Hand-over after my visit to a state university's robotics institute. It buys for six public labs under one framework tender. They want a right-handed, five-finger dexterous robot hand with 20 driven axes, for research on handling tools and household things made for people. Expect 100 hands a year.

The hand goes on arms they already own, and nothing may be mounted behind the arm's flange. Their ISO 9409-1-50-4-M6 adapter offers a plain 50 h7 spigot just under 10 mm high, with four radial M3 threads 4.5 mm above the joint face and a 4 mm clocking pin 20 mm from the centre. The cable brings 24 V, 65 W at most, and CAN through a four-pin M8 A-coded plug (IEC 61076-2-104). The arm's emergency stop cuts that supply.

What the tender will score:
- 0.5 kg carried on each straight fingertip, in any direction.
- A 4 kg object held in a wrapped grasp for 15 minutes.
- Each finger folds by at least 240 degrees in all, and the thumb swings across the palm by at least 80.
- Open to shut in 0.6 s, empty.
- At most 250 mm from the adapter's face to the longest fingertip, and 110 mm across the palm with the fingers parallel, thumb not counted.
- At most 1.25 kg, because the arms are small.
- At switch-on it knows where every joint stands, without moving.
- A lab technician can exchange a failed digit with hand tools within two hours. The tender counts downtime over five years.

It works in dry rooms at 15 to 30 °C.

This is a premium product: performance and repair weigh more than price, though the price is still scored.

We would build it ourselves, as a small precision machining shop that also assembles electronics. We have no wire erosion and no thread grinder, so please don't count on either.

## Design

**What one finger has to hold**

I start with the straight finger, because it sets the drives. With a person's proportions I take 43, 29 and 27 mm for its three links, so the middle of the tip pad lies 93 mm from the knuckle. Half a kilogram there gives 4.9 N × 93 mm = 0.46 N m, and the finger's own weight adds about 0.04. The knuckle must therefore hold 0.50 N m without end. The middle joint needs 4.9 N × 50 mm plus its share of weight, or 0.26 N m. The load may also come from the side, so the spreading axis needs 0.50 N m too.

The wrapped 4 kg is about 10 N a finger. If it bears within 50 mm of the knuckle, that is again 0.5 N m, but for a quarter of an hour. So I size the motors on continuous torque.

**Where twenty drives can go**

Nothing may sit behind the flange, which rules out tendons from a forearm. Tendons from the palm would put all twenty motors there, and exchanging a digit would mean threading and tensioning its cables again. I put each bending drive in the link beside its joint, and make all five digits one module.

A motor lying lengthwise fails in the middle link. Between the neighbour's drum and its own fork there are only 11.75 mm, and the motor alone is 11 mm long. Laid across, an 11 mm motor fits there. The proximal link takes a 13 mm and an 11 mm motor side by side, with 1.1 mm of wall between them. Gears run under one side cover and the board lies under the other, which makes the finger 19 mm wide. At a pitch of 22 mm that leaves room for rubber.

**The hinge, fifteen times a hand**

A 13 mm motor gives 1.2 mN m, so the knuckle needs a ratio near 1000. A simple planetary stage with a 9-tooth sun and a 33-tooth ring gives 4.7:1, so it would take several in a row, each with a carrier that bears torque. I use a compound set instead: three long 12-tooth planets roll in two fixed rings of 33 teeth and in an output ring of 36 teeth between them. That gives 12 × 4.67 = 56:1. Two spur stages in front bring it to 1143:1 at the knuckle and 915:1 elsewhere.

The price is efficiency, for which I assume 45%. The knuckle then gets 1.2 mN m × 1143 × 0.45 = 0.62 N m, and the other joints 0.75 × 915 × 0.45 = 0.31 N m. I rate them at 0.50 and 0.28. The payload still holds if efficiency falls to about 38%.

At the knuckle's peak of 1.2 N m, each planet presses on the fixed rings with about 75 N. Over 3.2 mm of tooth width at module 0.3, with a form factor near 3, that is roughly 230 MPa. So planets and sun are hardened 42CrMo4, and the rings hardened 420 stainless. The fixed rings double as trunnions, on which the output ring turns in acetal bushes. That saves separate journals.

Without wire erosion the ring teeth are broached, so every toothed bore is open at both ends. Planets and suns are hobbed from bar; at 4,500 planets a year that suits us. The cores are milled from 7075, with the seats of both fixed rings reamed in line, because the planets must mesh at both ends. One keyway through both cheeks lines up the two rings' teeth.

The middle joint folds until the relieved flanks of its two links meet. These stand at 41.5 and 38.5 degrees, which leaves 100 degrees of travel, of which I use 99.

**Spreading, and the thumb**

The same hinge could spread the finger, but it would draw current against every side load. The base has more room, so I use a worm: module 0.6 on 8.4 mm, driving a 26-tooth bronze wheel. A 42:1 gearmotor beside it gives 70 mN m, or 59 at the worm after the side gears. With a friction of 0.10 the wheel gets 0.059 / 0.0042 / tan 10.4° × 0.0078 = 0.60 N m. Up to a friction of 0.13 it still drives 0.5, and above 0.065 it locks. The worm's flanks are polished after hardening, as we can't grind them. The knuckle's shaft runs in two sealed bearings 11 mm apart, and a knuckle at peak loads each with 1.2 / 0.011 = 109 N before the worm's share.

The base module is 21.5 mm wide, which leaves 0.5 mm to its neighbour. The thumb uses the same module, turned 51 degrees from the fingers and set in front of the palm. Milling its seat in one piece with the palm frame would take a 57 mm block in place of a 31 mm one. I give it a separate bracket with a long sole.

**Palm, skin and wires**

The palm is one 7075 frame with a 2 mm web: finger modules on its back, covers on both sides, the main board inside. Two M3 screws through a lug, two from the recess and a 3 mm dowel hold it to the 6061 flange. The flange's 50 mm recess is 10 mm deep, for the adapter.

Pads are pressed in nitrile rubber. The tip caps are sintered nylon, because 500 a year won't pay for an injection mould.

The main board makes 12 V at up to 5 A and drives the five base motors. Boards in the links drive the rest, so only three wires cross the knuckle and the middle joint, in loose loops, and none cross the last joint. Each hinge has magnets on rotor, sun and output ring. The sun turns once for each 6.4 degrees of the joint, and the output magnet tells which turn it is on.

**Building and repairing it**

The output ring goes between the cheeks first, then the fixed rings from both sides, then sun and planets on their lower disc, and then the upper disc. Motors and idlers follow, then the next link, boards, covers and pads. The base module is built round the knuckle's shaft, and each digit runs alone before it meets the palm.

To exchange a finger, the technician takes off the back cover, frees the main board, removes the thumb (its bracket steps over the front cover's edge), and then the front cover. With the finger's own three, that is 30 screws.

**Against the brief**

- Axes: 5 × 4 = 20, met.
- Fingertip load: to be tested. The drives have the torque on paper, but the 45% is an assumption.
- 4 kg for 15 minutes: to be tested. Load sharing is uncertain, and I estimate 19 K of warming in a proximal link. The drives cut back at 55 °C.
- Folding: 90 + 99 + 80 = 269 degrees against 240, met. Thumb swing: 91 against 80, met.
- Closing: the thumb is slowest, 91° at 186°/s = 0.49 s, plus starting and stopping. To be timed.
- Length: 126 + 99 = 225 mm against 250, met. Width with the fingers parallel: 88 mm over metal and about 95 with the little finger's loose lead, against 110, met.
- Mass: my budget is 950 g, but the solid volumes point nearer 1.09 kg. Either is inside 1.25; to be weighed.
- Supply: not shown. The controller caps the sum at 12 V × 5 A = 60 W, which leaves 5 W for losses and logic. It must cap the 24 V input at 65 W instead. All twenty axes can't work at rated load together. To be tested.
- Position at switch-on: provided for, to be tested.
- Exchange in two hours: to be timed. Downtime over five years: not shown; the life of gears, bushes and lead loops has to be worked out and tested.
- Adapter and plug: met, with the 50 × 10 mm recess, four M3 holes 4.5 mm up, a 4 mm pin hole 20 mm out and a four-pin M8 A-coded inlet. Dry rooms: met, as the bare steel runs in grease; the links hold grease but aren't sealed. Room at 30 °C: 30 + 19 = 49 °C against the cut-back at 55, to be tested.
- Grip after an emergency stop: missed, because the bending joints may let go.
- Price: not costed.

Some weak spots stay open. Gear play isn't measured, and must be before release. Contact force is judged from motor current alone, so its error has to be found with a force gauge. The output mesh has a contact ratio of only 1.35, or 1.2 with its play taken up. The loops of lead can snag and need a guard, which isn't drawn.

There are no brakes, so after an emergency stop the worms hold only if their friction stays above 0.065, which needs a test, and the bending joints may let go, which could drop 4 kg on someone's foot. Before release these joints must be made to keep their grip without current, through the arm's sudden stop too, and still let a caught hand be freed. Leaving friction aside, the rated load turns a knuckle's rotor with 0.50 / 1143 = 0.44 mN m, and the other joints' with 0.28 / 915 = 0.31. I still have to work out how much of this the gears' own friction holds, how hard the institute's arms stop, and at what torque a joint should slip to free a hand. A brake also needs a place: only 2.3 mm lie between a motor and its board, and the rotor's magnet and sensor stand there. The model doesn't have this change yet.

design.py (build123d, millimetres) builds the pieces and their assembly, and ends with product, the parts list, where each made piece names the folder of its shop programs. Its other words: bodies: what moves as one, the first standing still; joins: how the copies of a body hold; joints: a tree, each at 0 in the pose drawn; couples: gears, screws, belts and cables; order: each copy with the way it comes from, and how far; show: about six seconds of the product at work; stands: false if it is held, hung or bolted down; mounted: what a wall, door or bench holds; part_of: the larger machine; yearly: how many are made in a year; spec: the ratings, loads, sizes and flows of such a product; drives: what moves each axis; tools: tool points with their payload; harnesses: wires and cables with their ends, holds and runs, cut to length; tolerances: datums, sizes and fits that matter, by piece. Part 1 of 3:

FILE: design.py
"""Five-finger dexterous hand, right, with 20 driven axes.

All five digits are one module. A worm drive in the base spreads it. Each of its three bending joints is a
compound planetary hinge, driven through a spur train by a brushless motor that lies across the link.
"""
import math

from build123d import *


# ---- Digits. In a link, X runs toward the tip, Y toward the pad and Z along the joint's axis.
DIGITS = ["index", "middle", "ring", "little", "thumb"]
SPLAY = [7.3, 0, -6.8, -12.3, 47]
FINGER_PITCH, FINGER_STEP = 22, 3.5
INDEX_SEAT = (33.5, -6, 126)
THUMB_SEAT, THUMB_LEAN, THUMB_ROLL = (32.6, -32, 55.5), 51, 10
THUMB_BEND = (3.5, 5, 0)
PROXIMAL, MIDDLE, TIP = 43, 29, 27
BEND_RANGE, THUMB_RANGE = (90, 99, 80), (50, 80, 80)
SPREAD_RANGE, OPPOSITION_RANGE = (-15, 15), (0, 91)
LINK_R, RING_R, LINK_GAP = 8.5, 8.2, 0.25
RING_Z, FORK_Z, CORE_Z, COVER_Z = 3.4, 4.2, 6.5, 9.5  # half widths
FORK_RELIEF, TAIL_RELIEF = 41.5, 38.5  # the flanks that meet when a joint is shut
CORNER_R = 1.6
COVER_SCREW, EAR_R = (10.5, 6.8), 2.05
TAIL_SCREWS = [(9.3, 5.2), (8.7, -6.3)]
TAIL_END, TAIL_BACK = 10.9, 5.5
TIP_SCREWS = [(10.6, 4.8), (10.6, -4.8)]
TIP_TAIL, TIP_Y, TIP_Z, TIP_FLAT, TIP_START, TIP_GAP = 12.5, 7.2, 9, 5.3, 7, 0.5
TIP_SEAM, TIP_RUBBER = 13.5, 1.5
HEEL_Y, HEEL_STOP = (-4.4, -5.8), 3  # it meets the fork's floor so many degrees past straight
RING_GROOVES, GROOVE_R, GROOVE_DEEP = (58, 92, 130), 1.1, 0.4
PAD_Y, PAD_SKIRT, PAD_Z = 9.8, COVER_SCREW[1], 10.3
LONG_PAD, SHORT_PAD = (7.8, 35.2), (10.9, 21.6)
KNUCKLE_NOTCH, JOINT_NOTCH = (2.6, 2.3), (2.2, 1.9)  # width and depth for each loop
PROXIMAL_LEADS, MIDDLE_LEAD = (36.6, 39.8), 13.9

# ---- Planetary hinge, 56:1, behind two spur stages of 16.3:1, or 20.4:1 at the knuckle
MODULE, PRESSURE_ANGLE, ADDENDUM, BACKLASH = 0.3, 25, 0.9, 0.02
SUN, PLANET = (9, 0.37, MODULE), (12, 0.42, MODULE)  # teeth, profile shift, module
FIXED_RING, OUTPUT_RING = (33, 1.21, MODULE), (36, -0.23, MODULE)
PINION, SMALL_IDLER, LARGE_IDLER = (7, 0.3, MODULE), (28, -0.3, MODULE), (35, -0.3, MODULE)
IDLER_PINION, WHEEL = (12, 0.5, MODULE), (49, -0.5, MODULE)
ORBIT, PLANETS = 3.36, 3  # the output mesh has a contact ratio of 1.35, and 1.2 with all play taken up
RING_TIP_R, RING_ROOT_R = 5.02, 5.62
OUTPUT_TEETH_Z, FIXED_TEETH_Z = 2.4, 4.1
CHEEK_BORE, TRUNNION_D, TRUNNION_Z, BUSH_D = 13, 12.96, 2.5, 14.5
SHOULDER_D, SHOULDER_Z, SHOULDER_ROOM_D = 14, 5.3, 15.2
KEY_W, KEY_R, KEY_TEETH = 2, 8.4, 4  # a fixed ring's key lies so many teeth from the motor, toward the link's back
CARRIER_D, CARRIER_Z, JOURNAL_D = 11.4, 4.15, 1.5
PRESS, SNUG, PLAY, RUNNING, SLIP = 0.04, 0.02, 0.05, 0.03, 0.01
SEAT_PRESS, JOURNAL_PRESS = 0.01, 0.004  # on a ball bearing's outer and inner ring
SHOULDER_BAND = 0.02  # plus or minus, on each shoulder that sets the sun's end play
LEAD_IN, PRESS_LEAD, FORK_LEAD = 0.3, 0.1, 0.4  # a chamfer's length, its width on a thin press seat, and the bevel in a fork's mouth
GEAR_Z, IDLER_Z, GEAR_WIDTH, GEAR_ROOM_Z = 6.7, 7.85, 1, 9
SUN_HUB_D, SUN_FLAT, SPLINE_D, IDLER_ROOM_R, LARGE_ROOM_R = 4, 0.8, 3.8, 4.5, 5.55
IDLER_BORE, SHANK_D, SHANK_PRESS, SHANK_RUN_OUT, THRUST_D = 2, 1.5, 0.015, 0.7, 2.9  # the idler's pin, and the bosses that the idler runs between
SUN_BEARING = (2, 4, 1.2)  # bore, outside, width
ABUTMENT_D, LIP_D, LIP = 2.6, 3.5, 0.3  # the shoulders for its inner and outer ring
MAGNET_D, MAGNET_T, MAGNET_Z = 3, 0.8, 5.8
ARC_R, ARC_Z, ARC_SPAN, KNUCKLE_ARC, JOINT_ARC = (7.3, 8.2), (3.05, 4.05), 100, 45, 132  # the magnet on each output ring, and where its middle lies
KNUCKLE_MOTOR, JOINT_MOTOR = (13, 15.45), (11, 14.4)  # diameter, distance from the joint; motors made to order
MOTOR_Z, MOTOR_PILOT_D, MOTOR_SHAFT_D, MOTOR_SCREW_INSET, MOTOR_THREAD = 5.5, 4, 2, 1.3, 3
MOTOR_PINS, PIN_D, PIN_HOLE = [(-3.3, -1.4), (-3.7, 0), (-3.3, 1.4)], 0.7, 0.9
BOARD_Z, BOARD_T, BOARD_ROOM_Z, SOLDER_ROOM_Z, BOARD_GAP = 7.8, 0.8, 8.85, 9.15, 0.2
SOLDER_ROOM_X, SOLDER_ROOM_R = 1.85, 1.05  # to each side of a lead, and round a motor's pin
POST, BAY_POST, POST_D = (8.6, 2.5), (13.9, 6.5), 1.2
LEDGE_R, LEDGE_ANGLE, LEDGE_SPAN = (7.1, 7.65), 140, 24  # under a board's rim, so far round from the motor on each side
CUSHION_D, CUSHION_T = 6, 0.4
ROOM_R, NECK_Y, LEAD_EDGE_Y = 7.7, 4.15, -4.6
PROXIMAL_BAY, MIDDLE_BAY = (12.7, 30.3), (11.6, 16.4)

# ---- Base module. X runs toward the tip, Y toward the thumb, Z from the knuckle's centre toward the back.
BASE_X, BASE_Y = (-34.5, 10), (-11.5, 10)
BASE_FRONT, BASE_SHELF, BASE_SPLIT, BASE_BACK = 3.5, 9, 20, 21.5
BASE_SHOULDER, SCOOP_R, SCOOP_BLEND = -10, 12.5, 5
BASE_CORNERS, LID_BEVEL, LID_BOSS_D, BOSS_BEVEL = (7, 1), 1.1, 14, 0.6
SEAM_X, SEAM_Z, SEAM_DEEP = -12, 13, 0.3
TOOLING_HOLE, TOOLING_D, TOOLING_DEEP = (-11.8, 7.7), 1.5, 4
STEM_BEARING, STEM_FLANGE = (6, 12, 4), (13.6, 0.8)  # MF126-2RS
LID_BEARING, LID_FLANGE = (5, 11, 4), (12.6, 0.8)  # MF115-2RS
STEM_FLATS, STEM_THREAD, COLLAR_D, NECK_END = 5.2, 4.8, 7.2, 8.6  # the collar is the MF126's abutment
CAP_D, CAP_T, CAP_BORE, CAP_LAND_D, CAP_RELIEF, STEM_SHORT = 9, 1.5, 4.2, 6.7, 0.2, 0.7  # the stem ends so far under its cap
WORM_MODULE, WORM_D, WORM_TEETH, WORM_FLANK, WORM_BACKLASH = 0.6, 8.4, 26, 25, 0.03  # a lead angle of 4.1 degrees
WORM_Z, WORM_HALF, WORM_ROOM_D = 14.7, 3.5, 9.8
WORM_SHIM, END_PLAY = (4, 8, 0.3), 0.01  # DIN 988; picked from 0.1 to 0.5 thick after gauging the stack, to leave this play
WORM_WHEEL_D, WORM_WHEEL_WIDTH, WHEEL_HUB_D, WHEEL_ROOM_D = 17.2, 4, 7, 17.6
HUB_FLATS, WHEEL_RECESS_D = 6.4, 13.9
THRUST_BEARING, WORM_BUSH, WHEEL_MAGNET = (3, 8, 3.5), (3, 4.5, 1.6), (7, 9, 2)  # the bearing is F3-8M
MOTOR_GEAR, WORM_GEAR, SIDE_GEAR_Y, SHAFT_FLAT = (32, 0, 0.4), (28, 0, 0.4), (-10.6, -8.8), 1.1
GEARMOTOR_D, GEARMOTOR_L, GEARMOTOR_DIP, GEARMOTOR_PILOT_D, GEARMOTOR_SCREW_R = 13, 16, 17, 5, 4.8  # made to order
PLATE_Y, SIDE_ROOM_Y, SIDE_SHOULDER, SIDE_END, SPIGOT, PLATE_SPIGOT = -8.6, -10.8, -10.6, -5.3, 1.2, 1.2
PLATE_SCREW, SIDE_SCREWS = (-18.3, 17.4), [(-14.5, 6), (-32.4, 8.5)]
STRIP_X, STRIP_Y, FOOT = (-30.8, 5.3), (4.3, 8.9), (-26.8, -5.7)  # the angle board
ANGLE_SCREWS, ANGLE_HOLE, ANGLE_GAP = [(-7, 7.3), (-17.4, 7.3)], 1.7, 0.15  # the gap between the board and the lid
PROBE_X, PROBE_Y = [-2.2, -0.9, 0.4, 1.7], 8.1  # pads on the board's back
MOUTH_Y, MOUTH_Z, CHANNEL_X = 2.5, 13, (-5, 7.8)
LID_SCREWS = [(6.4, -8.2), (-18.1, 0.5), (-32.5, 7.2)]
SEAT_SCREWS = [(-15.5, 3.4), (-15.5, -1.2), (-31.8, 6.2)]
ROOT_SCREWS = [(-4.3, 5.35, 4), (2.5, 5.35, 4), (7.3, 13, 5.4)]  # place, and grip in the thumb's bracket
ROOT_DOWELS, ROOT_SCREW_L = [(-0.9, 5.35), (4.6, 16)], 8

# ---- Palm and flange, in the product's frame
PALM_X, PALM_TOP, PALM_FOOT, PALM_WAIST = 44, 113, 25, 21
PALM_FRONT, FRAME_FRONT, FRAME_BACK, PALM_BACK = -17, -15, 15.7, 17.2
FRAME_WALL, FRAME_WEB, BOSS_R, POCKET_R = 1.6, 2, 2.3, 2.1
RIM, STEP_SLANT, COVER_CORNER, COVER_SKIN = 0.8, 0.9, 3, 1.3
CUT_AWAY = -17.5  # the palm's slanted edge, across from the thumb's knuckle
FRONT_SCREWS = [(-39.7, 98.8), (-17.3, 102.3), (3.5, 105.8), (40.5, 109.3), (-41, 79.5), (-22, 81.2), (0, 84.7), (22, 88.2),
                (-41, 59.7), (40, 71), (-21.5, 46), (0, 49.5), (-39, 28), (-3.5, 28)]
COVER_LINES, LINE_W, LINE_DEEP = (-13.2, 18.8), 1, 0.6
COVER_RIBS, RIB_PITCH = 8, 5.2
BACK_SCREWS = [(-40.2, 36), (-40.2, 75), (40.2, 50), (40.2, 75), (-22, 18.8), (7, 18.8)]
MAIN_BOARD = [(-37, 29), (14, 29), (18.5, 33.5), (28, 33.5), (37, 42), (37, 79), (-37, 79)]
MAIN_SCREWS, MAIN_Y, MAIN_T = [(-30, 32.5), (-31, 71), (31, 71), (22, 36.3)], 0, 1.6
LINK_SOCKETS = [(28.5, 64.5), (12, 64.5), (-5, 64.5), (-23, 64.5), (8, 33.5)]
MOTOR_SOCKETS = [(20.5, 58), (3.5, 58), (-14, 58), (-30, 58), (19, 42.2)]
FLANGE_D, FLANGE_H, FLANGE_BEVEL, BEVEL_ARC = 62, 15, 0.6, (-137, 197)
RECESS_D, RECESS_H = 50, 10  # takes the plain 50 h7 spigot of the arm's ISO 9409-1-50-4-M6 adapter
CLOCK_PIN, CLOCK_PIN_D = (-20, 0), 4  # for the adapter's ISO 2338 pin
RADIAL_Z, RADIAL_SEAT = 4.5, 27.8
LUG_Y, LUG_END, LUG_SUNK = (-18.5, -12), 6.3, 4.2
LUG_SCREWS = [(-24.7, 20.6), (1.7, 20.6)]
FOOT_SCREWS, FOOT_SUNK, FOOT_BOSS = [(-18.4, 11), (3.4, 11)], 3.1, 3.2  # from the recess into the back of the frame
FOOT_DOWEL, FOOT_DOWEL_D, FOOT_DOWEL_L = (-11.5, -7.2), 3, 8
SOCKET_AT, SOCKET_THREAD, SOCKET_PITCH = (-7.5, 22), 10, 0.75  # M8 A-coded socket, IEC 61076-2-104, on the back of the wrist
SOCKET_LUG_W, SOCKET_LUG_T, SOCKET_LUG_TOP = 15, 5, 29
SOCKET_PINS, SOCKET_TAIL, SOCKET_CUPS = [(-1.7, -0.5), (-1.08, 1.45), (1.7, -0.5), (1.08, 1.45)], 7, 10
BRACKET_FRONT, BRACKET_BACK, BRACKET_TOP, BRACKET_FOOT = -41.5, -40.5, -1, 16.1
BRACKET_SCREW, BRACKET_HOLE = (-37.5, -9.4), (-36, -19)  # along and across the thumb's base
BRACKET_DOWELS = [(-42.3, -13.6), (-25.5, -5.5)]
SOLE_TOP, SOLE_KNEE, SOLE_END, SOLE_GAP = -2.5, -29, -12, 0.3  # the bracket's sole, which lies behind the thumb's base
SOLE_T, SOLE_SCREWS, SOLE_GRIP = 4.7, [(-15, -5.5), (-15, -12.4)], 5.2
TUNNEL, TUNNEL_R, TUNNEL_END, PLUG_SLOT = (-37.3, -15.3), 3.2, -32, (-27, -12)

# ---- Leads, from pin 1 on
LINK_NETS = ["+12V", "GND", "BUS", "+3V3", "ANGLE", "AGND"]  # the first three go on into the links
MOTOR_NETS = ["U", "V", "W", "+3V3", "GND", "HALL1", "HALL2", "HALL3"]
MOTOR_LEADS, BASE_LEADS, INLET_LEAD = [45, 40, 36, 33, 66], [36, 32, 30, 28, 56], 27  # free lengths
KNUCKLE_LOOPS, JOINT_LOOPS = [81, 81, 76, 76, 67], [51, 51, 51, 51, 45]

# ---- Screws: pitch, clearance hole, head diameter, head height, key
METRIC = {1.6: (0.35, 1.8, 3, 1.6, 1.5), 2: (0.4, 2.2, 3.8, 2, 1.5), 2.5: (0.45, 2.7, 4.5, 2.5, 2), 3: (0.5, 3.4, 5.5, 3, 2.5)}
DOWEL_D, DOWEL_L, DOWEL_PRESS = 2, 5, 0.008  # ISO 2338, m6
CLOSE_HOLE = 1.7  # for M1.6, ISO 273 fine: the screws of a cover over gears also place it
PAN_D, PAN_H = 2.4, 0.5  # the head of an M1.6 precision screw, JCIS 10-70
SUNK_D = 6.72  # the head of an M3 screw, ISO 10642

# ---- Sizes that follow
UP = (Align.CENTER, Align.CENTER, Align.MIN)
DOWN = (Align.CENTER, Align.CENTER, Align.MAX)
CARRIER_RATIO = OUTPUT_RING[0] / (OUTPUT_RING[0] - FIXED_RING[0])
SUN_RATIO = 1 + FIXED_RING[0] / SUN[0]
PLANET_RATIO = -FIXED_RING[0] / PLANET[0]
IDLER_RATIO = -WHEEL[0] / IDLER_PINION[0]
SIDE_RATIO = -WORM_GEAR[0] / MOTOR_GEAR[0]
SUN_BEARING_Z = CARRIER_Z + LIP
CARRIER_END = SUN_BEARING_Z + SUN_BEARING[2]
IDLER_X, IDLER_END = MODULE * (WHEEL[0] + IDLER_PINION[0]) / 2, IDLER_Z + GEAR_WIDTH
IDLER_SEAT = GEAR_Z - PLAY
KEY_ANGLE = 360 * KEY_TEETH / FIXED_RING[0]
BUSH_BORE = TRUNNION_D + PRESS + RUNNING  # it closes by 0.04 when the bush is pressed in
WORM_LEAD = math.pi * WORM_MODULE
WORM_HELIX = math.degrees(math.atan(WORM_MODULE / WORM_D))
WORM_OFFSET = (WORM_D + WORM_MODULE * WORM_TEETH) / 2
WORM_TIP_D, WORM_ROOT_D = WORM_D + 2 * WORM_MODULE, WORM_D - 2.5 * WORM_MODULE
THROAT_R = WORM_D / 2 - ADDENDUM * WORM_MODULE
WORM_SEAT = WORM_HALF + THRUST_BEARING[2]
WORM_TAIL = WORM_SHIM[2] - WORM_HALF
WORM_NOSE, WORM_JOURNAL = WORM_SEAT + WORM_BUSH[2], THRUST_BEARING[0] - SLIP
SIDE_GEAR_BORE = (WORM_JOURNAL + RUNNING, SHAFT_FLAT + SLIP)
BUSH_END = WORM_NOSE + 0.1
WORM_AT = (-WORM_OFFSET, WORM_Z)
SIDE_CENTRES = MOTOR_GEAR[2] * (MOTOR_GEAR[0] + WORM_GEAR[0]) / 2
GEARMOTOR_AT = (-WORM_OFFSET - SIDE_CENTRES * math.cos(math.radians(GEARMOTOR_DIP)), WORM_Z - SIDE_CENTRES * math.sin(math.radians(GEARMOTOR_DIP)))
GEARMOTOR_SCREWS = [(GEARMOTOR_AT[0], GEARMOTOR_AT[1] + side * GEARMOTOR_SCREW_R) for side in (1, -1)]
WHEEL_SEAT = BASE_SHELF + STEM_BEARING[2]
WHEEL_FLOOR = WHEEL_SEAT - STEM_FLANGE[1]
LID_TOP = BASE_SPLIT + LID_BEARING[2]
STEM_END = LID_TOP - STEM_SHORT
WHEEL_TOP, WHEEL_RECESS = WORM_Z + WORM_WHEEL_WIDTH / 2, WHEEL_SEAT + 0.2
ANGLE_FLOOR = BASE_SPLIT - ANGLE_GAP - BOARD_T
SOLE_Y = LUG_Y[1]
LOOP_Y = sum(STRIP_Y) / 2
SOCKET_LUG_X = (SOCKET_AT[0] - SOCKET_LUG_W / 2, SOCKET_AT[0] + SOCKET_LUG_W / 2)
SEAT_Y = INDEX_SEAT[1] + BASE_FRONT
WORM_PLANE, GEARMOTOR_PLANE = (Plane((x, 0, z), x_dir=(1, 0, 0), z_dir=(0, 1, 0)) for x, z in (WORM_AT, GEARMOTOR_AT))
UPRIGHT = Plane((0, 0, 0), x_dir=(0, 0, 1), z_dir=(1, 0, 0)).location
FLIP = Rot(180, 0, 0)
SEATS = [Pos(INDEX_SEAT) * Pos(-k * FINGER_PITCH, 0, -k * FINGER_STEP) * UPRIGHT for k in range(4)]
SEATS.append(Pos(THUMB_SEAT) * Rot(0, THUMB_LEAN, 0) * Rot(0, 0, THUMB_ROLL - 90) * UPRIGHT)
BASES = [seat * Plane.XZ.location for seat in SEATS]
BENDS = [(0, 0, 0)] * 4 + [THUMB_BEND]
KNUCKLES = [seat * Rot(0, -splay, 0) for seat, splay in zip(SEATS, SPLAY)]
PROXIMALS = [at * Rot(0, 0, bend[0]) for at, bend in zip(KNUCKLES, BENDS)]
MIDDLES = [at * Pos(PROXIMAL, 0) * Rot(0, 0, bend[1]) for at, bend in zip(PROXIMALS, BENDS)]
TIPS = [at * Pos(MIDDLE, 0) * Rot(0, 0, bend[2]) for at, bend in zip(MIDDLES, BENDS)]
PROXIMAL_DRIVES = [(0, 1, KNUCKLE_MOTOR), (PROXIMAL, -1, JOINT_MOTOR)]  # the joint's place, the way to its motor, the motor
MIDDLE_DRIVES = [(MIDDLE, -1, JOINT_MOTOR)]


def polar(radius, angle):
    return radius * math.cos(math.radians(angle)), radius * math.sin(math.radians(angle))


def point(frame, *at):
    return list((frame * Pos(*at)).position)


def way(frame, *along):
    return list((frame * Pos(*along)).position - frame.position)


def by_thumb(along, across):
    """A place in the palm's plane, measured from the thumb's knuckle."""
    c, s = polar(1, 90 - THUMB_LEAN)
    return THUMB_SEAT[0] + along * c - across * s, THUMB_SEAT[2] + along * s + across * c


def front(y):
    """The palm's plane at depth y, facing the palm side."""
    return Plane.XZ.offset(-y)


def cover_screws(drives):
    return [(joint + toward * COVER_SCREW[0], side * COVER_SCREW[1]) for joint, toward, _ in drives for side in (1, -1)]


def cover_hole(side):
    return CLOSE_HOLE if side < 0 else METRIC[1.6][1]


def motor_screws(drives):
    return [(joint + toward * reach, side * (d / 2 - MOTOR_SCREW_INSET)) for joint, toward, (d, reach) in drives for side in (1, -1)]


def posts(drives):
    return [(joint + toward * POST[0], toward * POST[1]) for joint, toward, _ in drives] + [BAY_POST] * (drives is MIDDLE_DRIVES)


def ledges(toward):
    return [90 - 90 * toward + side * LEDGE_ANGLE for side in (1, -1)]


def keyway(toward):
    """It runs through both cheeks, so that the teeth of a hinge's two fixed rings stand in line."""
    with BuildSketch(Plane(Rot(0, 0, 90 - toward * (90 + KEY_ANGLE)))) as section:
        area((0, KEY_R + 0.1), (-KEY_W / 2, KEY_W / 2))
    return section.sketch


def digit_net(digit, name):
    """What a net of a digit's leads is called on the main board."""
    return {"GND": "GND", "AGND": "GND", "+3V3": "+3V3"}.get(name, f"{digit.upper()}_{name.lstrip('+')}")


def motor_pins(drive):
    joint, toward, (_, reach) = drive
    return [(joint + toward * (reach + x), toward * y) for x, y in MOTOR_PINS]


# ---------------------------------------------------------------- common features
def rod(d, z0, z1, mode=Mode.ADD):
    with Locations((0, 0, min(z0, z1))):
        Cylinder(d / 2, abs(z1 - z0), align=UP, mode=mode)


def bore(d, z0, z1):
    rod(d, z0, z1, Mode.SUBTRACT)


def lead_in(d, z, opens=1, wide=LEAD_IN):
    """The chamfer in a bore's mouth at z, which opens up or down."""
    with Locations((0, 0, z - opens * LEAD_IN / 2)):
        Cone(*(d / 2, d / 2 + wide)[::opens], LEAD_IN, mode=Mode.SUBTRACT)


def bevels(x, half, size):
    """Chamfers the two edges along Y in a slot's mouth, or on a tongue's end."""
    with BuildSketch(Plane.XZ) as section:
        with Locations((x, half), (x, -half)):
            RegularPolygon(size, 4)
    extrude(section.sketch, PAD_Y, both=True, mode=Mode.SUBTRACT)


def tapped(d, depth):
    """A blind thread, drilled two pitches deeper."""
    bore(d, 0, -depth)
    bore(d - METRIC[d][0], 0, -depth - 2 * METRIC[d][0])


def counterbored(d, sunk, depth):
    bore(METRIC[d][2] + 0.2, 0, -sunk)
    bore(METRIC[d][1], 0, -depth)


def countersunk(d, depth):
    mouth = METRIC[d][2] + 0.2
    Cone(d / 2, mouth / 2, (mouth - d) / 2, align=DOWN, mode=Mode.SUBTRACT)
    bore(METRIC[d][1], 0, -depth)


def block(xs, ys, zs, mode=Mode.ADD):
    with Locations((sum(xs) / 2, sum(ys) / 2, sum(zs) / 2)):
        Box(abs(xs[1] - xs[0]), abs(ys[1] - ys[0]), abs(zs[1] - zs[0]), mode=mode)


def area(xs, ys, radius=0, mode=Mode.ADD):
    with Locations((sum(xs) / 2, sum(ys) / 2)):
        if radius:
            RectangleRounded(xs[1] - xs[0], ys[1] - ys[0], radius, mode=mode)
        else:
            Rectangle(xs[1] - xs[0], ys[1] - ys[0], mode=mode)


def corners(sketch, *places):
    return [sketch.vertices().sort_by_distance((x, y, 0))[0] for x, y in places]


def inside_corners(face):
    return [v for v in face.vertices() if sum(face.is_inside(Vector(v) + Vector(polar(0.1, angle))) for angle in range(5, 360, 15)) > 13]


def rims(part, d, *heights):
    """The circular edges of that diameter at those heights."""
    return [e for e in part.edges().filter_by(GeomType.CIRCLE) if abs(2 * e.radius - d) < 0.001 and any(abs(e.arc_center.Z - z) < 0.001 for z in heights)]


def tip_diameter(teeth, shift, module):
    return module * (teeth + 2 * shift + 2 * ADDENDUM)


def gear_outline(teeth, shift, module, angle=PRESSURE_ANGLE, backlash=BACKLASH, radii=None):
    """Involute teeth with one tooth on +X, each flank an arc. With radii it is the opening of a ring gear."""
    alpha = math.radians(angle)
    pitch = module * teeth / 2
    base = pitch * math.cos(alpha)
    root, tip = radii or (pitch + module * (shift - 1.25), tip_diameter(teeth, shift, module) / 2)
    foot = base if base > root + 0.02 else root
    thick = module * (math.pi / 2 + 2 * shift * math.tan(alpha)) - backlash

    def flank(radius, k, side):
        roll = math.acos(min(base / radius, 1))
        half = thick / (2 * pitch) + math.tan(alpha) - alpha - math.tan(roll) + roll
        return polar(radius, 360 * k / teeth + side * math.degrees(half))

    edges = []
    for k in range(teeth):
        for side in (-1, 1):
            edges.append(Edge.make_three_point_arc(*(flank(r, k, side) for r in (foot, (foot + tip) / 2, tip))))
            if foot > root:
                edges.append(Edge.make_line(flank(root, k, side), flank(foot, k, side)))
        edges.append(Edge.make_line(flank(tip, k, -1), flank(tip, k, 1)))
        edges.append(Edge.make_line(flank(root, k, 1), flank(root, k + 1, -1)))
    return Face(Wire(edges))


def ring_teeth(gear):
    return gear_outline(*gear, backlash=-BACKLASH, radii=(RING_TIP_R, RING_ROOT_R))


def add_teeth(gear, z0, z1):
    extrude(Pos(0, 0, z0) * gear_outline(*gear), z1 - z0, dir=(0, 0, 1))


def d_bore(d, flat):
    """A bore with one flat."""
    with BuildSketch() as section:
        Circle(d / 2)
        area((flat, d), (-d, d), mode=Mode.SUBTRACT)
    return section.sketch


def sector(radii, heights, middle, span, mode=Mode.ADD):
    with BuildSketch(Plane.XZ.rotated((0, 0, middle - span / 2))) as section:
        area(radii, heights)
    revolve(section.sketch, Axis.Z, span, mode=mode)


# ---------------------------------------------------------------- planetary hinge
def make_sun():
    """The ends of its teeth are turned down, to bear on the bearings' inner rings alone."""
    with BuildPart() as sun:
        add_teeth(SUN, -SUN_BEARING_Z, SUN_BEARING_Z)
        rod(ABUTMENT_D, -COVER_Z, COVER_Z, Mode.INTERSECT)
        add_teeth(SUN, -FIXED_TEETH_Z, FIXED_TEETH_Z)
        rod(SUN_BEARING[0] + JOURNAL_PRESS, -GEAR_Z - GEAR_WIDTH, MAGNET_Z)
        chamfer(rims(sun, SUN_BEARING[0] + JOURNAL_PRESS, -GEAR_Z - GEAR_WIDTH, MAGNET_Z), 0.15)
        block((SUN_FLAT, SUN_HUB_D), (-SUN_HUB_D, SUN_HUB_D), (-COVER_Z, -CARRIER_END), Mode.SUBTRACT)
    return sun.part


def make_planet():
    end = CARRIER_END - PLAY
    with BuildPart() as planet:
        rod(JOURNAL_D - SNUG, -end, end)
        chamfer(planet.edges().filter_by(GeomType.CIRCLE), 0.15)
        add_teeth(PLANET, -FIXED_TEETH_Z, FIXED_TEETH_Z)
    return planet.part


def make_fixed_ring():
    """Pressed into a cheek as far as its shoulder; its key enters the keyway before the fit bites. The output ring turns on its inner end."""
    with BuildPart() as ring:
        with BuildSketch(Plane.XY.offset(SHOULDER_Z)) as shoulder:
            area((0, KEY_R), ((SNUG - KEY_W) / 2, (KEY_W - SNUG) / 2))
            Circle(SHOULDER_D / 2)
            fillet(inside_corners(shoulder.face()), 0.8)
        extrude(amount=CORE_Z - SHOULDER_Z)
        rod(CHEEK_BORE + PRESS, FORK_Z + 0.2, SHOULDER_Z)
        rod(TRUNNION_D, TRUNNION_Z, SHOULDER_Z)
        chamfer(rims(ring, TRUNNION_D, TRUNNION_Z), 0.2)
        bore(CARRIER_D, FIXED_TEETH_Z, CORE_Z)
        chamfer(rims(ring, CARRIER_D, CORE_Z), 0.3)
        extrude(ring_teeth(FIXED_RING), CORE_Z, dir=(0, 0, 1), mode=Mode.SUBTRACT)
    return ring.part


def make_carrier_disc():
    """Spaces the planets and centres the sun. It carries no torque."""
    with BuildPart() as disc:
        rod(CARRIER_D - RUNNING, CARRIER_Z, CARRIER_END)
        bore(LIP_D, CARRIER_Z, CARRIER_END)
        bore(SUN_BEARING[1] - SEAT_PRESS, SUN_BEARING_Z, CARRIER_END)
        lead_in(SUN_BEARING[1] - SEAT_PRESS, CARRIER_END, wide=PRESS_LEAD)
        with PolarLocations(ORBIT, PLANETS):
            bore(JOURNAL_D, CARRIER_Z, CARRIER_END)
        chamfer(rims(disc, JOURNAL_D, CARRIER_Z), 0.2)
    return disc.part


def make_joint_bush():
    """Its outer end is the thrust face against the cheek."""
    with BuildPart() as bush:
        rod(BUSH_D + PRESS, OUTPUT_TEETH_Z, FORK_Z - PLAY)
        bore(BUSH_BORE, 0, FORK_Z)
        chamfer(rims(bush, BUSH_D + PRESS, OUTPUT_TEETH_Z), 0.15)
    return bush.part


def make_sun_wheel():
    with BuildPart() as wheel:
        add_teeth(WHEEL, GEAR_Z, GEAR_Z + GEAR_WIDTH)
        rod(SUN_HUB_D, CARRIER_END + LIP, GEAR_Z)
        rod(ABUTMENT_D, CARRIER_END, GEAR_Z)
        extrude(d_bore(SUN_BEARING[0] - SEAT_PRESS, SUN_FLAT), COVER_Z, mode=Mode.SUBTRACT)
    return wheel.part


def make_idler_pinion():
    """It runs greased on its pin, at 0.8 MPa and 0.8 m/s under rated torque. Its outer end is turned down to a spline, on which the idler is pressed."""
    with BuildPart() as pinion:
        add_teeth(IDLER_PINION, GEAR_Z, IDLER_END)
        with BuildSketch(Plane.XZ):
            Polygon((0, 0), (SPLINE_D / 2, 0), (SPLINE_D / 2, IDLER_END - LEAD_IN), (SPLINE_D / 2 - PRESS_LEAD, IDLER_END), (0, IDLER_END), align=None)
        revolve(axis=Axis.Z, mode=Mode.INTERSECT)
        add_teeth(IDLER_PINION, GEAR_Z, IDLER_Z)
        bore(IDLER_BORE, 0, COVER_Z)
    return pinion.part


def make_idler_pin():
    """Hardened and ground, and pressed into the core as far as its shoulder. The gear cover shuts in both pin and idler."""
    with BuildPart() as pin:
        rod(SHANK_D + SHANK_PRESS, MOTOR_Z + PLAY, IDLER_SEAT)
        chamfer(rims(pin, SHANK_D + SHANK_PRESS, MOTOR_Z + PLAY), 0.15)
        rod(IDLER_BORE - SNUG, IDLER_SEAT, IDLER_END)
        chamfer(rims(pin, IDLER_BORE - SNUG, IDLER_END), 0.2)
    return pin.part


def idler_bore():
    teeth, shift, module = IDLER_PINION
    return gear_outline(*IDLER_PINION, radii=(module * (teeth / 2 + shift - 1.2), (SPLINE_D - SNUG) / 2))


def idler(gear):
    with BuildPart() as wheel:
        add_teeth(gear, IDLER_Z, IDLER_END)
        extrude(idler_bore(), COVER_Z, dir=(0, 0, 1), mode=Mode.SUBTRACT)
        lead_in(SPLINE_D - 2 * LEAD_IN - 0.1, IDLER_Z, -1)
    return wheel.part


def make_small_idler():
    return idler(SMALL_IDLER)


def make_large_idler():
    return idler(LARGE_IDLER)


def magnet_seat(arc):
    sector((RING_ROOT_R, LINK_R), (ARC_Z[0], FORK_Z), arc, ARC_SPAN + 1, Mode.SUBTRACT)


def heel():
    with BuildSketch(Plane(Rot(0, 0, HEEL_STOP))) as stop:
        Polygon((0, 0), (-7, -1.5), *[(-LINK_R, y) for y in HEEL_Y], (-3, -7), align=None)
    return stop.sketch


def output_ring(tail, teeth_turn, arc):
    """The ring between two cheeks: its rim with the given tail, the grooves across it, the seats of its bushes and its magnet, and its teeth."""
    with BuildSketch() as rim:
        Circle(RING_R)
        add(tail)
        fillet([v for v in rim.vertices() if abs(math.hypot(v.X, v.Y) - RING_R) < 0.001 and abs(v.Y) > 1], CORNER_R)
        with Locations(*[polar(RING_R + GROOVE_R - GROOVE_DEEP, angle) for angle in RING_GROOVES]):
            Circle(GROOVE_R, mode=Mode.SUBTRACT)
    extrude(rim.sketch, RING_Z, both=True)
    for side in (1, -1):
        bore(BUSH_D, side * OUTPUT_TEETH_Z, side * RING_Z)
    magnet_seat(arc)
    extrude(Rot(0, 0, teeth_turn) * ring_teeth(OUTPUT_RING), RING_Z, both=True, mode=Mode.SUBTRACT)


def make_middle_ring():
    top, bottom = TAIL_SCREWS[0][1] + 1.8, TAIL_SCREWS[1][1] - 1.8
    with BuildSketch() as tail:
        Polygon((0, 0), (TAIL_BACK + 1.5, bottom), (TAIL_END, bottom), (TAIL_END, top), (top / math.tan(math.radians(TAIL_RELIEF)), top), align=None)
        with Locations((MIDDLE - JOINT_MOTOR[1], 0)):
            Circle(JOINT_MOTOR[0] / 2 + 0.2, mode=Mode.SUBTRACT)
    with BuildPart() as ring:
        output_ring([tail.sketch, heel()], 180, JOINT_ARC)
        bevels(TAIL_END, RING_Z, LEAD_IN)
        with Locations(*TAIL_SCREWS):
            bore(1.6, -RING_Z, RING_Z)
    return ring.part


def make_tip_ring():
    half = TIP_Y - 0.4
    with BuildSketch() as tail:
        Polygon((0, 0), (TIP_START + 0.5, -half), (TIP_TAIL, -half), (TIP_TAIL, half), (TIP_START + 0.5, half), align=None)
    with BuildPart() as ring:
        output_ring([tail.sketch, heel()], 180, JOINT_ARC)
        bevels(TIP_TAIL, RING_Z, LEAD_IN)
        with Locations(*TIP_SCREWS):
            bore(1.6, -RING_Z, RING_Z)
    return ring.part


def make_knuckle():
    """The first output ring, on the stem that the base module turns."""
    with BuildSketch() as neck:
        area((-4.5, 4.5), (-NECK_END, 0))
    with BuildPart() as knuckle:
        output_ring(neck.sketch, 0, KNUCKLE_ARC)
        with Locations(Plane.XZ):
            rod(COLLAR_D, NECK_END, BASE_SHELF)
            rod(STEM_BEARING[0] - SLIP, BASE_SHELF, BASE_SPLIT - 0.1)
            rod(LID_BEARING[0] - SLIP, BASE_SPLIT - 0.1, STEM_END)
            for side in (1, -1):
                block((-COLLAR_D, COLLAR_D), (side * (STEM_FLATS - SNUG) / 2, side * COLLAR_D), (WHEEL_SEAT - 0.1, BASE_SPLIT), Mode.SUBTRACT)
        block((-LINK_R, LINK_R), (-LID_TOP, LINK_R), (-RING_Z, RING_Z), Mode.INTERSECT)  # the collar is faced flush with the ring
        chamfer(knuckle.faces().sort_by(Axis.Y)[0].edges(), 0.3)
        with Locations(Plane.XZ.offset(STEM_END)):
            tapped(3, STEM_THREAD)
    return knuckle.part


# ---------------------------------------------------------------- links
def link_outline(drives, tail):
    """A link from the side: a drum at each fork, relieved on the pad side so that the joint can shut."""
    flank = LINK_R / math.tan(math.radians(FORK_RELIEF))
    end = drives[-1][0]
    with BuildSketch() as outline:
        if tail:
            Polygon((0, 0), (TAIL_BACK, 0), (TAIL_BACK, -LINK_R), (end, -LINK_R), (end, 0), (end - flank, LINK_R), (LINK_R / math.tan(math.radians(TAIL_RELIEF)), LINK_R), align=None)
            Circle(LINK_R + LINK_GAP, mode=Mode.SUBTRACT)
            fillet(corners(outline, polar(LINK_R + LINK_GAP, TAIL_RELIEF)), CORNER_R)
        else:
            Polygon((0, 0), (0, -LINK_R), (end, -LINK_R), (end, 0), (end - flank, LINK_R), (flank, LINK_R), align=None)
        with Locations(*[(joint, 0) for joint, _, _ in drives]):
            Circle(LINK_R)
        x, y = polar(LINK_R, FORK_RELIEF)
        fillet(corners(outline, *[(joint + toward * x, y) for joint, toward, _ in drives]), CORNER_R)
    return outline.sketch


def link_core(drives, tail, keyways=True):
    """Its board lies on two ledges at each drum, and on the posts."""
    with BuildPart() as ledge:
        sector(LEDGE_R, (SHOULDER_Z, BOARD_Z), 0, LEDGE_SPAN)
    with BuildPart() as core:
        extrude(link_outline(drives, tail), CORE_Z, both=True)
        for joint, toward, (motor_d, reach) in drives:
            block((joint - toward * 2 * LINK_R, joint + toward * LINK_R), (-PAD_Y, PAD_Y), (-FORK_Z, FORK_Z), Mode.SUBTRACT)
            bevels(joint - toward * LINK_R, FORK_Z, FORK_LEAD)
            with Locations((joint, 0)):
                bore(CHEEK_BORE, -CORE_Z, CORE_Z)
                for side in (1, -1):
                    bore(SHOULDER_ROOM_D, side * SHOULDER_Z, side * CORE_Z)
                add([Rot(0, 0, angle) * ledge.part for angle in ledges(toward)])
            chamfer(rims(core, CHEEK_BORE, SHOULDER_Z, -SHOULDER_Z), 0.15)
            if keyways:
                extrude(Pos(joint, 0) * keyway(toward), CORE_Z, both=True, mode=Mode.SUBTRACT)
            with Locations((joint + toward * reach, 0)):
                bore(motor_d + PLAY, -MOTOR_Z, CORE_Z)
                bore(MOTOR_PILOT_D + SNUG, -CORE_Z, 0)
            with Locations((joint + toward * IDLER_X, 0)):  # the seat of the idler's pin
                rod(THRUST_D, -CORE_Z, -IDLER_SEAT)
                bore(SHANK_D, SHANK_RUN_OUT - MOTOR_Z, -IDLER_SEAT)
        with Locations(*motor_screws(drives)):
            bore(1.7, -CORE_Z, 0)
        with Locations(*posts(drives)):
            rod(POST_D, CORE_Z, BOARD_Z)
        for face in (Plane.XY.offset(CORE_Z), Plane(FLIP).offset(CORE_Z)):
            with Locations(face), Locations(*cover_screws(drives)):
                tapped(1.6, 3.3)
        if tail:
            block((0, TAIL_END), (-PAD_Y, PAD_Y), (-RING_Z - SNUG, RING_Z + SNUG), Mode.SUBTRACT)
            bevels(TAIL_BACK, RING_Z + SNUG, FORK_LEAD)
            with Locations(*TAIL_SCREWS):
                bore(1.7, -CORE_Z, CORE_Z)
    return core.part


def make_proximal_core():
    return link_core(PROXIMAL_DRIVES, tail=False)


def make_middle_core():
    return link_core(MIDDLE_DRIVES, tail=True)


def gear_room(drives):
    with BuildSketch() as room:
        with Locations(*[(joint, 0) for joint, _, _ in drives]):
            Circle(ROOM_R)
        start = 0 if len(drives) > 1 else MIDDLE_BAY[0] + IDLER_ROOM_R
        SlotCenterPoint(((start + drives[-1][0]) / 2, 0), (start, 0), 2 * IDLER_ROOM_R)
        if drives is PROXIMAL_DRIVES:
            with Locations((IDLER_X, 0)):
                Circle(LARGE_ROOM_R)
        for x, y in motor_screws(drives)[::2]:
            SlotCenterPoint((x, 0), (x, y), METRIC[1.6][2] + 0.4)
    return room.sketch


def board_room(drives, bay, leads, inset=0):
    """The pocket of a board cover. With an inset it is the board, which stands back where the leads leave."""
    with BuildSketch() as room:
        with Locations(*[(joint, 0) for joint, _, _ in drives]):
            Circle(ROOM_R - inset)
        area((min(drives[0][0], bay[1] - CORNER_R), drives[-1][0]), (inset - NECK_Y, NECK_Y - inset))
        in_bay = leads[0] < bay[1]
        back = LEAD_EDGE_Y if inset else 0.5 - ROOM_R
        area((bay[0] + inset, bay[1] - inset), (back if in_bay else inset - ROOM_R, ROOM_R - inset), 1.1 - inset)
        if not in_bay:
            span = (leads[0] - 1.7 + inset, leads[-1] + 2)
            area(span, (back, 0), 0 if inset else 1.1)
            if inset:
                area(span, (-LINK_R, back), mode=Mode.SUBTRACT)
    return room.sketch


def link_cover(drives, tail, side, room, room_z, leads=()):
    with BuildPart() as cover:
        with BuildSketch(Plane.XY.offset(side * CORE_Z)):
            add(link_outline(drives, tail))
            if tail:  # open notches round the heads of the tail screws
                for x, y in TAIL_SCREWS:
                    with Locations((x - 4.3, y + math.copysign(4.3, y))):
                        RectangleRounded(12, 12, 1.7, mode=Mode.SUBTRACT)
        extrude(amount=side * (COVER_Z - CORE_Z))
        extrude(Pos(0, 0, side * CORE_Z) * room, room_z - CORE_Z, dir=(0, 0, side), mode=Mode.SUBTRACT)
        with Locations(Plane((0, 0, side * COVER_Z), x_dir=(1, 0, 0), z_dir=(0, 0, side))), Locations(*cover_screws(drives)):
            bore(PAN_D + 0.2, 0, -PAN_H)
            bore(cover_hole(side), 0, CORE_Z - COVER_Z)
        if not leads:  # a boss over each idler
            with Locations(*[(joint + toward * IDLER_X, 0) for joint, toward, _ in drives]):
                rod(THRUST_D, -room_z, -IDLER_END - PLAY)
        for x, (wide, deep) in leads:  # each notch clamps a lead against the core
            block((x - wide / 2, x + wide / 2), (-PAD_Y, LEAD_EDGE_Y), (CORE_Z, CORE_Z + deep), Mode.SUBTRACT)
        if leads:
            with BuildSketch(Plane.XY.offset(room_z)):  # room over the solder joints of leads and motor pins, which are cropped and varnished
                area((leads[0][0] - SOLDER_ROOM_X, leads[-1][0] + SOLDER_ROOM_X), (LEAD_EDGE_Y, LEAD_EDGE_Y + 2.2), SOLDER_ROOM_R)
                for drive in drives:
                    area(*[(min(at) - SOLDER_ROOM_R, max(at) + SOLDER_ROOM_R) for at in zip(*motor_pins(drive))], SOLDER_ROOM_R)
            extrude(amount=SOLDER_ROOM_Z - room_z, mode=Mode.SUBTRACT)
    return cover.part


def make_proximal_gear_cover():
    return link_cover(PROXIMAL_DRIVES, False, -1, gear_room(PROXIMAL_DRIVES), GEAR_ROOM_Z)


def make_proximal_board_cover():
    return link_cover(PROXIMAL_DRIVES, False, 1, board_room(PROXIMAL_DRIVES, PROXIMAL_BAY, PROXIMAL_LEADS), BOARD_ROOM_Z, list(zip(PROXIMAL_LEADS, (KNUCKLE_NOTCH, JOINT_NOTCH))))


def make_middle_gear_cover():
    return link_cover(MIDDLE_DRIVES, True, -1, gear_room(MIDDLE_DRIVES), GEAR_ROOM_Z)


def make_middle_board_cover():
    return link_cover(MIDDLE_DRIVES, True, 1, board_room(MIDDLE_DRIVES, MIDDLE_BAY, [MIDDLE_LEAD]), BOARD_ROOM_Z, [(MIDDLE_LEAD, JOINT_NOTCH)])


def link_board(drives, bay, leads):
    """It lies face down in its link."""
    with BuildPart() as board:
        with BuildSketch(Plane(FLIP).offset(-BOARD_T)) as outline:
            add(board_room(drives, bay, leads, BOARD_GAP))
            fillet(inside_corners(outline.face()), 0.5)
            with Locations(*[at for drive in drives for at in motor_pins(drive)]):
                Circle(PIN_HOLE / 2, mode=Mode.SUBTRACT)
        extrude(amount=BOARD_T)
    return board.part


def make_proximal_board():
    return link_board(PROXIMAL_DRIVES, PROXIMAL_BAY, PROXIMAL_LEADS)


def make_middle_board():
    return link_board(MIDDLE_DRIVES, MIDDLE_BAY, [MIDDLE_LEAD])


def pad(profile, ears):
    """A rubber saddle over a link's palm side, with an ear round each cover screw there."""
    with BuildPart() as saddle:
        with BuildSketch():
            Polygon(*profile, align=None)
            with Locations(*ears):
                Circle(EAR_R)
                Circle(PAN_D / 2, mode=Mode.SUBTRACT)
        extrude(amount=PAD_Z, both=True)
        with BuildSketch(Plane.YZ):
            area((0, PAD_Y), (-PAD_Z, PAD_Z), 1.2)
            area((-1, LINK_R), (-COVER_Z, COVER_Z), mode=Mode.SUBTRACT)
        extrude(amount=PROXIMAL, mode=Mode.INTERSECT)
    return saddle.part


def make_long_pad():
    (x0, x1), slope = LONG_PAD, math.tan(math.radians(FORK_RELIEF))
    profile = [(x0, PAD_SKIRT), (x1, PAD_SKIRT), (x1, x0 * slope), (PROXIMAL - PAD_Z / slope, PAD_Z), (PAD_Z / slope, PAD_Z), (x0, x0 * slope)]
    return pad(profile, cover_screws(PROXIMAL_DRIVES)[::2])


def make_short_pad():
    (x0, x1), slope = SHORT_PAD, math.tan(math.radians(TAIL_RELIEF))
    profile = [(x0, PAD_SKIRT), (x1, PAD_SKIRT), (x1, PAD_Z), (PAD_Z / slope, PAD_Z), (x0, x0 * slope)]
    return pad(profile, cover_screws(MIDDLE_DRIVES)[::2])


def fingertip(inset=0):
    """The outside of a tip, or with an inset the nose under its rubber."""
    end, y, z, flat = TIP - inset, TIP_Y - inset, TIP_Z - inset, TIP_FLAT - 0.4 - inset / 2
    with BuildPart() as tip:
        with BuildSketch() as side:
            Polygon((TIP_START, -y), (end, 0.8 - y), (end, y), (TIP_START, y), align=None)
            fillet(corners(side, (end, y)), 8 - inset)
            fillet(corners(side, (end, -y)), 2)
        extrude(amount=z, both=True)
        with BuildSketch(Plane.XZ):
            with BuildLine():
                Polyline((TIP - 10.5, z), (0, z), (0, -z), (TIP - 10.5, -z))
                for flank in (1, -1):
                    TangentArc((TIP - 10.5, flank * z), (end + 0.5, flank * flat), tangent=(1, 0))
                Line((end + 0.5, flat), (end + 0.5, -flat))
            make_face()
        extrude(amount=LINK_R, both=True, mode=Mode.INTERSECT)
        fillet([e for e in tip.edges() if min(abs(v.Z) for v in e.vertices()) > 1 and abs(e.center().Z) > 1 and e.center().X > TIP_START + 1 and (e.bounding_box().size.X > 0.1 or e.center().X > end - 0.1)], 1)
    return tip.part


def make_tip_pad():
    """A rubber thimble."""
    outside, nose = fingertip(), fingertip(TIP_RUBBER)
    with BuildPart() as thimble:
        add(outside)
        add(nose, mode=Mode.SUBTRACT)
        split(bisect_by=Plane.YZ.offset(TIP_SEAM), keep=Keep.TOP)
    return thimble.part


def make_tip_cap():
    outside, nose = fingertip(), fingertip(TIP_RUBBER)
    with BuildPart() as cap:
        add(outside)
        split(bisect_by=Plane.YZ.offset(TIP_SEAM), keep=Keep.BOTTOM)
        add(nose)
        bore(2 * (LINK_R + TIP_GAP), -TIP_Z, TIP_Z)
        block((0, TIP_TAIL), (-LINK_R, LINK_R), (-RING_Z - PLAY, RING_Z + PLAY), Mode.SUBTRACT)
        for face in (Plane.XY.offset(TIP_Z), Plane(FLIP).offset(TIP_Z)):
            with BuildSketch(face):  # open notches round the heads of the screws
                for x, y in TIP_SCREWS:
                    with Locations((x - 4.3, y + math.copysign(4.3, y))):
                        RectangleRounded(12, 12, 1.7)
            extrude(amount=-METRIC[1.6][3], mode=Mode.SUBTRACT)
        with Locations(*TIP_SCREWS):
            bore(2, -TIP_Z, TIP_Z)
    return cap.part


# ---------------------------------------------------------------- base module
def base_outline():
    with BuildSketch() as outline:
        area(BASE_X, BASE_Y)
        for y, radius in zip(BASE_Y, BASE_CORNERS):
            fillet(corners(outline, (BASE_X[1], y)), radius)
    return outline.sketch


def angle_board_outline(gap=0):
    with BuildSketch() as outline:
        area((STRIP_X[0] - gap, STRIP_X[1] + gap), (STRIP_Y[0] - gap, STRIP_Y[1] + gap), 1 + gap)
        area((STRIP_X[0] - gap, FOOT[0] + gap), (FOOT[1] - gap, STRIP_Y[1] + gap), 1 + gap)
        fillet(inside_corners(outline.face()), 1 - gap)
    return outline.sketch


def side_rebate():
    """Where the gear plate and its cover lie."""
    block((BASE_X[0], SIDE_END), (BASE_Y[0], -WORM_SEAT), (0, LID_TOP), Mode.SUBTRACT)

def make_base_housing():
    """Gearmotor and worm lie across it, side by side. The worm wheel stands between the stem's two bearings."""
    wide, deep = KNUCKLE_NOTCH
    with BuildPart() as housing:
        extrude(Pos(0, 0, BASE_SHELF) * base_outline(), BASE_SPLIT - BASE_SHELF)
        block((BASE_X[0], BASE_SHOULDER), BASE_Y, (BASE_FRONT, BASE_SHELF))
        side_rebate()
        with BuildSketch(Plane.XZ) as scoop:  # room for the knuckle to swing
            area((0, SCOOP_R), (0, BASE_SHELF))
            fillet(corners(scoop, (SCOOP_R, BASE_SHELF)), SCOOP_BLEND)
        revolve(axis=Axis.Z, mode=Mode.SUBTRACT)
        bore(STEM_BEARING[1] - SEAT_PRESS, BASE_SHELF, BASE_SPLIT)
        with BuildSketch(Plane.XY.offset(WHEEL_FLOOR)):  # the wheel's room, open to the gear plate
            Circle(WHEEL_ROOM_D / 2)
            area((SIDE_END - 3, 0), (-WORM_SEAT, 0))
        extrude(amount=BASE_SPLIT, mode=Mode.SUBTRACT)
        lead_in(STEM_BEARING[1] - SEAT_PRESS, WHEEL_FLOOR)
        lead_in(WHEEL_ROOM_D, BASE_SPLIT)
        with Locations(WORM_PLANE):
            bore(WORM_ROOM_D, -WORM_SEAT, WORM_HALF + 0.3)
            bore(THRUST_BEARING[1] + PLAY, 0, WORM_SEAT + END_PLAY)
            lead_in(THRUST_BEARING[1] + PLAY, WORM_HALF + 0.3, -1)
            bore(WORM_BUSH[1], 0, BUSH_END)
            bore(WORM_BUSH[1] - 0.2, 0, BUSH_END + 0.6)
        with Locations(GEARMOTOR_PLANE):
            bore(GEARMOTOR_D + PLAY, -WORM_SEAT, GEARMOTOR_L - WORM_SEAT + 0.2)
        with Locations(front(-WORM_SEAT)), Locations(PLATE_SCREW, *SIDE_SCREWS):
            tapped(1.6, 3.7)
        extrude(Pos(0, 0, ANGLE_FLOOR) * angle_board_outline(0.1), BASE_SPLIT, mode=Mode.SUBTRACT)
        with Locations(Plane.XY.offset(ANGLE_FLOOR)), Locations(*ANGLE_SCREWS):
            tapped(1.6, 2.8)
        with BuildSketch(Plane.XY.offset(BASE_SPLIT - deep - ANGLE_GAP)):  # room under the board's sensor
            area(CHANNEL_X, (STRIP_Y[0] - 0.1, STRIP_Y[1] + 0.1), 1.1)
        extrude(amount=BASE_SPLIT, mode=Mode.SUBTRACT)
        block((0, BASE_X[1]), (LOOP_Y - wide / 2, LOOP_Y + wide / 2), (BASE_SPLIT - deep, BASE_SPLIT), Mode.SUBTRACT)  # the knuckle loop's notch
        with BuildSketch(Plane.XY.offset(MOUTH_Z)):  # both leads leave here
            area((BASE_X[0] - 5, FOOT[0] + 0.1), (BASE_Y[0], MOUTH_Y), CORNER_R)
        extrude(amount=BASE_SPLIT, mode=Mode.SUBTRACT)
        with BuildSketch(front(BASE_Y[1])):  # seams
            area((SEAM_X - LINE_W / 2, SEAM_X + LINE_W / 2), (0, BASE_SPLIT))
            area(BASE_X, (SEAM_Z - LINE_W / 2, SEAM_Z + LINE_W / 2))
        extrude(amount=SEAM_DEEP, mode=Mode.SUBTRACT)
        with Locations(TOOLING_HOLE):
            bore(TOOLING_D, BASE_FRONT, BASE_FRONT + TOOLING_DEEP)
        with Locations(Plane.XY.offset(BASE_SPLIT)), Locations(*LID_SCREWS):
            tapped(1.6, 3.2)
        with Locations(*[Pos(x, y, BASE_FRONT) * FLIP for x, y in SEAT_SCREWS]):
            tapped(2, 3.7)
        for y, z, grip in ROOT_SCREWS:
            with Locations(on_root(y, z)):
                tapped(2, ROOT_SCREW_L - grip + 0.7)
        with Locations(*[on_root(y, z) for y, z in ROOT_DOWELS]):
            bore(DOWEL_D + SNUG, 0, -3.5)
    return housing.part


def on_root(y, z):
    """A place on the base module's root face, facing out."""
    return Pos(BASE_X[0], y, z) * Rot(0, -90, 0)


def make_base_lid():
    """Its spigot centres it in the wheel's room. It stands clear of the angle board."""
    with BuildPart() as lid:
        extrude(Pos(0, 0, BASE_SPLIT) * base_outline(), BASE_BACK - BASE_SPLIT)
        side_rebate()
        with Locations((SIDE_END, -WORM_SEAT - 1.1)):  # relief for the gear plate's corner
            bore(2.2, BASE_SPLIT, BASE_BACK)
        with BuildSketch(Plane.YZ):
            Polygon((BASE_Y[1], BASE_BACK - LID_BEVEL), (BASE_Y[1], BASE_BACK), (BASE_Y[1] - LID_BEVEL, BASE_BACK), align=None)
        extrude(amount=PROXIMAL, both=True, mode=Mode.SUBTRACT)
        rod(LID_BOSS_D, BASE_BACK, LID_TOP)
        chamfer(rims(lid, LID_BOSS_D, LID_TOP), BOSS_BEVEL)
        rod(WHEEL_ROOM_D - SNUG, BASE_SPLIT - SPIGOT, BASE_SPLIT)
        chamfer(rims(lid, WHEEL_ROOM_D - SNUG, BASE_SPLIT - SPIGOT), LEAD_IN)
        block((-WHEEL_ROOM_D, WHEEL_ROOM_D), (STRIP_Y[0] - 0.3, WHEEL_ROOM_D), (0, BASE_SPLIT), Mode.SUBTRACT)
        bore(LID_BEARING[1] - SEAT_PRESS, BASE_SPLIT, LID_TOP)
        bore(LID_FLANGE[0] + 0.2, 0, BASE_SPLIT + LID_FLANGE[1])
        lead_in(LID_BEARING[1] - SEAT_PRESS, BASE_SPLIT + LID_FLANGE[1], -1)
        with Locations(*ANGLE_SCREWS):
            bore(PAN_D + 0.4, BASE_SPLIT, BASE_SPLIT + PAN_H + 0.1)
        with BuildSketch(Plane.XY.offset(BASE_SPLIT)):  # room over the solder joints and the probe pads
            area((STRIP_X[0], FOOT[0]), (FOOT[1], MOUTH_Y), 1.1)
            area((PROBE_X[0] - 1.2, STRIP_X[1]), (PROBE_Y - 1.1, PROBE_Y + 1.1), 1.05)
            area((STRIP_X[1] - 2.4, STRIP_X[1]), (STRIP_Y[0] + 0.2, STRIP_Y[1] - 0.2), 1.1)
        extrude(amount=1, mode=Mode.SUBTRACT)
        with Locations(Plane.XY.offset(BASE_BACK)), Locations(*LID_SCREWS):
            countersunk(1.6, BASE_BACK - BASE_SPLIT)
    return lid.part


def side_outline():
    with BuildSketch() as outline:
        area((BASE_X[0], SIDE_SHOULDER), (BASE_FRONT, BASE_BACK))
        area((BASE_X[0], SIDE_END - PLAY), (BASE_SHELF, BASE_BACK))
        fillet(corners(outline, (SIDE_SHOULDER, BASE_SHELF)), 3.1)
    return outline.sketch


def make_gear_plate():
    """Carries the gearmotor, and takes the worm's thrust. Its spigot centres it in the worm's bore."""
    with BuildPart() as plate:
        extrude(front(-WORM_SEAT) * side_outline(), -WORM_SEAT - PLATE_Y, dir=(0, -1, 0))
        with Locations(WORM_PLANE):
            rod(WORM_ROOM_D - SNUG, -WORM_SEAT, PLATE_SPIGOT - WORM_SEAT)
            chamfer(plate.faces().sort_by(Axis.Y)[-1].edges(), LEAD_IN)
            bore(THRUST_BEARING[1] + PLAY, -WORM_SEAT, 0)
            lead_in(THRUST_BEARING[1] + PLAY, PLATE_SPIGOT - WORM_SEAT)
            bore(WORM_BUSH[1], PLATE_Y, 0)
        with Locations(GEARMOTOR_PLANE):
            bore(GEARMOTOR_PILOT_D, PLATE_Y, 0)
        with Locations(front(PLATE_Y)):
            with Locations(PLATE_SCREW, *GEARMOTOR_SCREWS):
                countersunk(1.6, -WORM_SEAT - PLATE_Y)
            with Locations(*SIDE_SCREWS):
                bore(METRIC[1.6][1], 0, PLATE_Y + WORM_SEAT)
    return plate.part


def make_side_cover():
    with BuildPart() as cover:
        extrude(front(PLATE_Y) * side_outline(), PLATE_Y - BASE_Y[0], dir=(0, -1, 0))
        for plane, gear in ((WORM_PLANE, WORM_GEAR), (GEARMOTOR_PLANE, MOTOR_GEAR)):
            with Locations(plane):
                bore(round(tip_diameter(*gear) + 0.4, 1), SIDE_ROOM_Y, 0)
        with Locations(front(BASE_Y[0])), Locations(*SIDE_SCREWS):
            bore(METRIC[1.6][2] + 0.2, 0, -METRIC[1.6][3])
            bore(CLOSE_HOLE, 0, BASE_Y[0] - PLATE_Y)
    return cover.part


def make_worm():
    """One start, right-handed, between two thrust bearings."""
    slope = math.tan(math.radians(WORM_FLANK))
    gap = [(r, side * (WORM_LEAD / 4 + WORM_BACKLASH / 2 + (r - WORM_D / 2) * slope)) for r, side in
           ((WORM_ROOT_D / 2, -1), (WORM_TIP_D / 2 + 0.1, -1), (WORM_TIP_D / 2 + 0.1, 1), (WORM_ROOT_D / 2, 1))]
    with BuildPart() as groove:
        with BuildSketch(Plane.XZ):
            Polygon(*gap, align=None)
        sweep(path=Edge.make_helix(WORM_LEAD, WORM_LEAD, WORM_D / 2), is_frenet=True)
    with BuildPart() as worm:
        rod(WORM_TIP_D, WORM_TAIL, WORM_HALF)
        for turn in range(-3, 3):
            add(Pos(0, 0, turn * WORM_LEAD) * groove.part, mode=Mode.SUBTRACT)
        rod(WORM_JOURNAL, SIDE_GEAR_Y[0], WORM_NOSE)
        chamfer(rims(worm, WORM_JOURNAL, SIDE_GEAR_Y[0], WORM_NOSE), 0.2)
        block((SHAFT_FLAT, WORM_D), (-WORM_D, WORM_D), SIDE_GEAR_Y, Mode.SUBTRACT)
    return worm.part


def side_gear(gear):
    """Slides on its shaft's flat, and is shut in by the side cover."""
    with BuildPart() as wheel:
        add_teeth(gear, *SIDE_GEAR_Y)
        extrude(d_bore(*SIDE_GEAR_BORE), BASE_Y[0], mode=Mode.SUBTRACT)
    return wheel.part


def make_motor_gear():
    return side_gear(MOTOR_GEAR)


def make_worm_gear():
    return side_gear(WORM_GEAR)


def stem_section():
    with BuildSketch() as section:
        Circle(STEM_BEARING[0] / 2)
        Rectangle(WHEEL_HUB_D, STEM_FLATS, mode=Mode.INTERSECT)
    return section.sketch
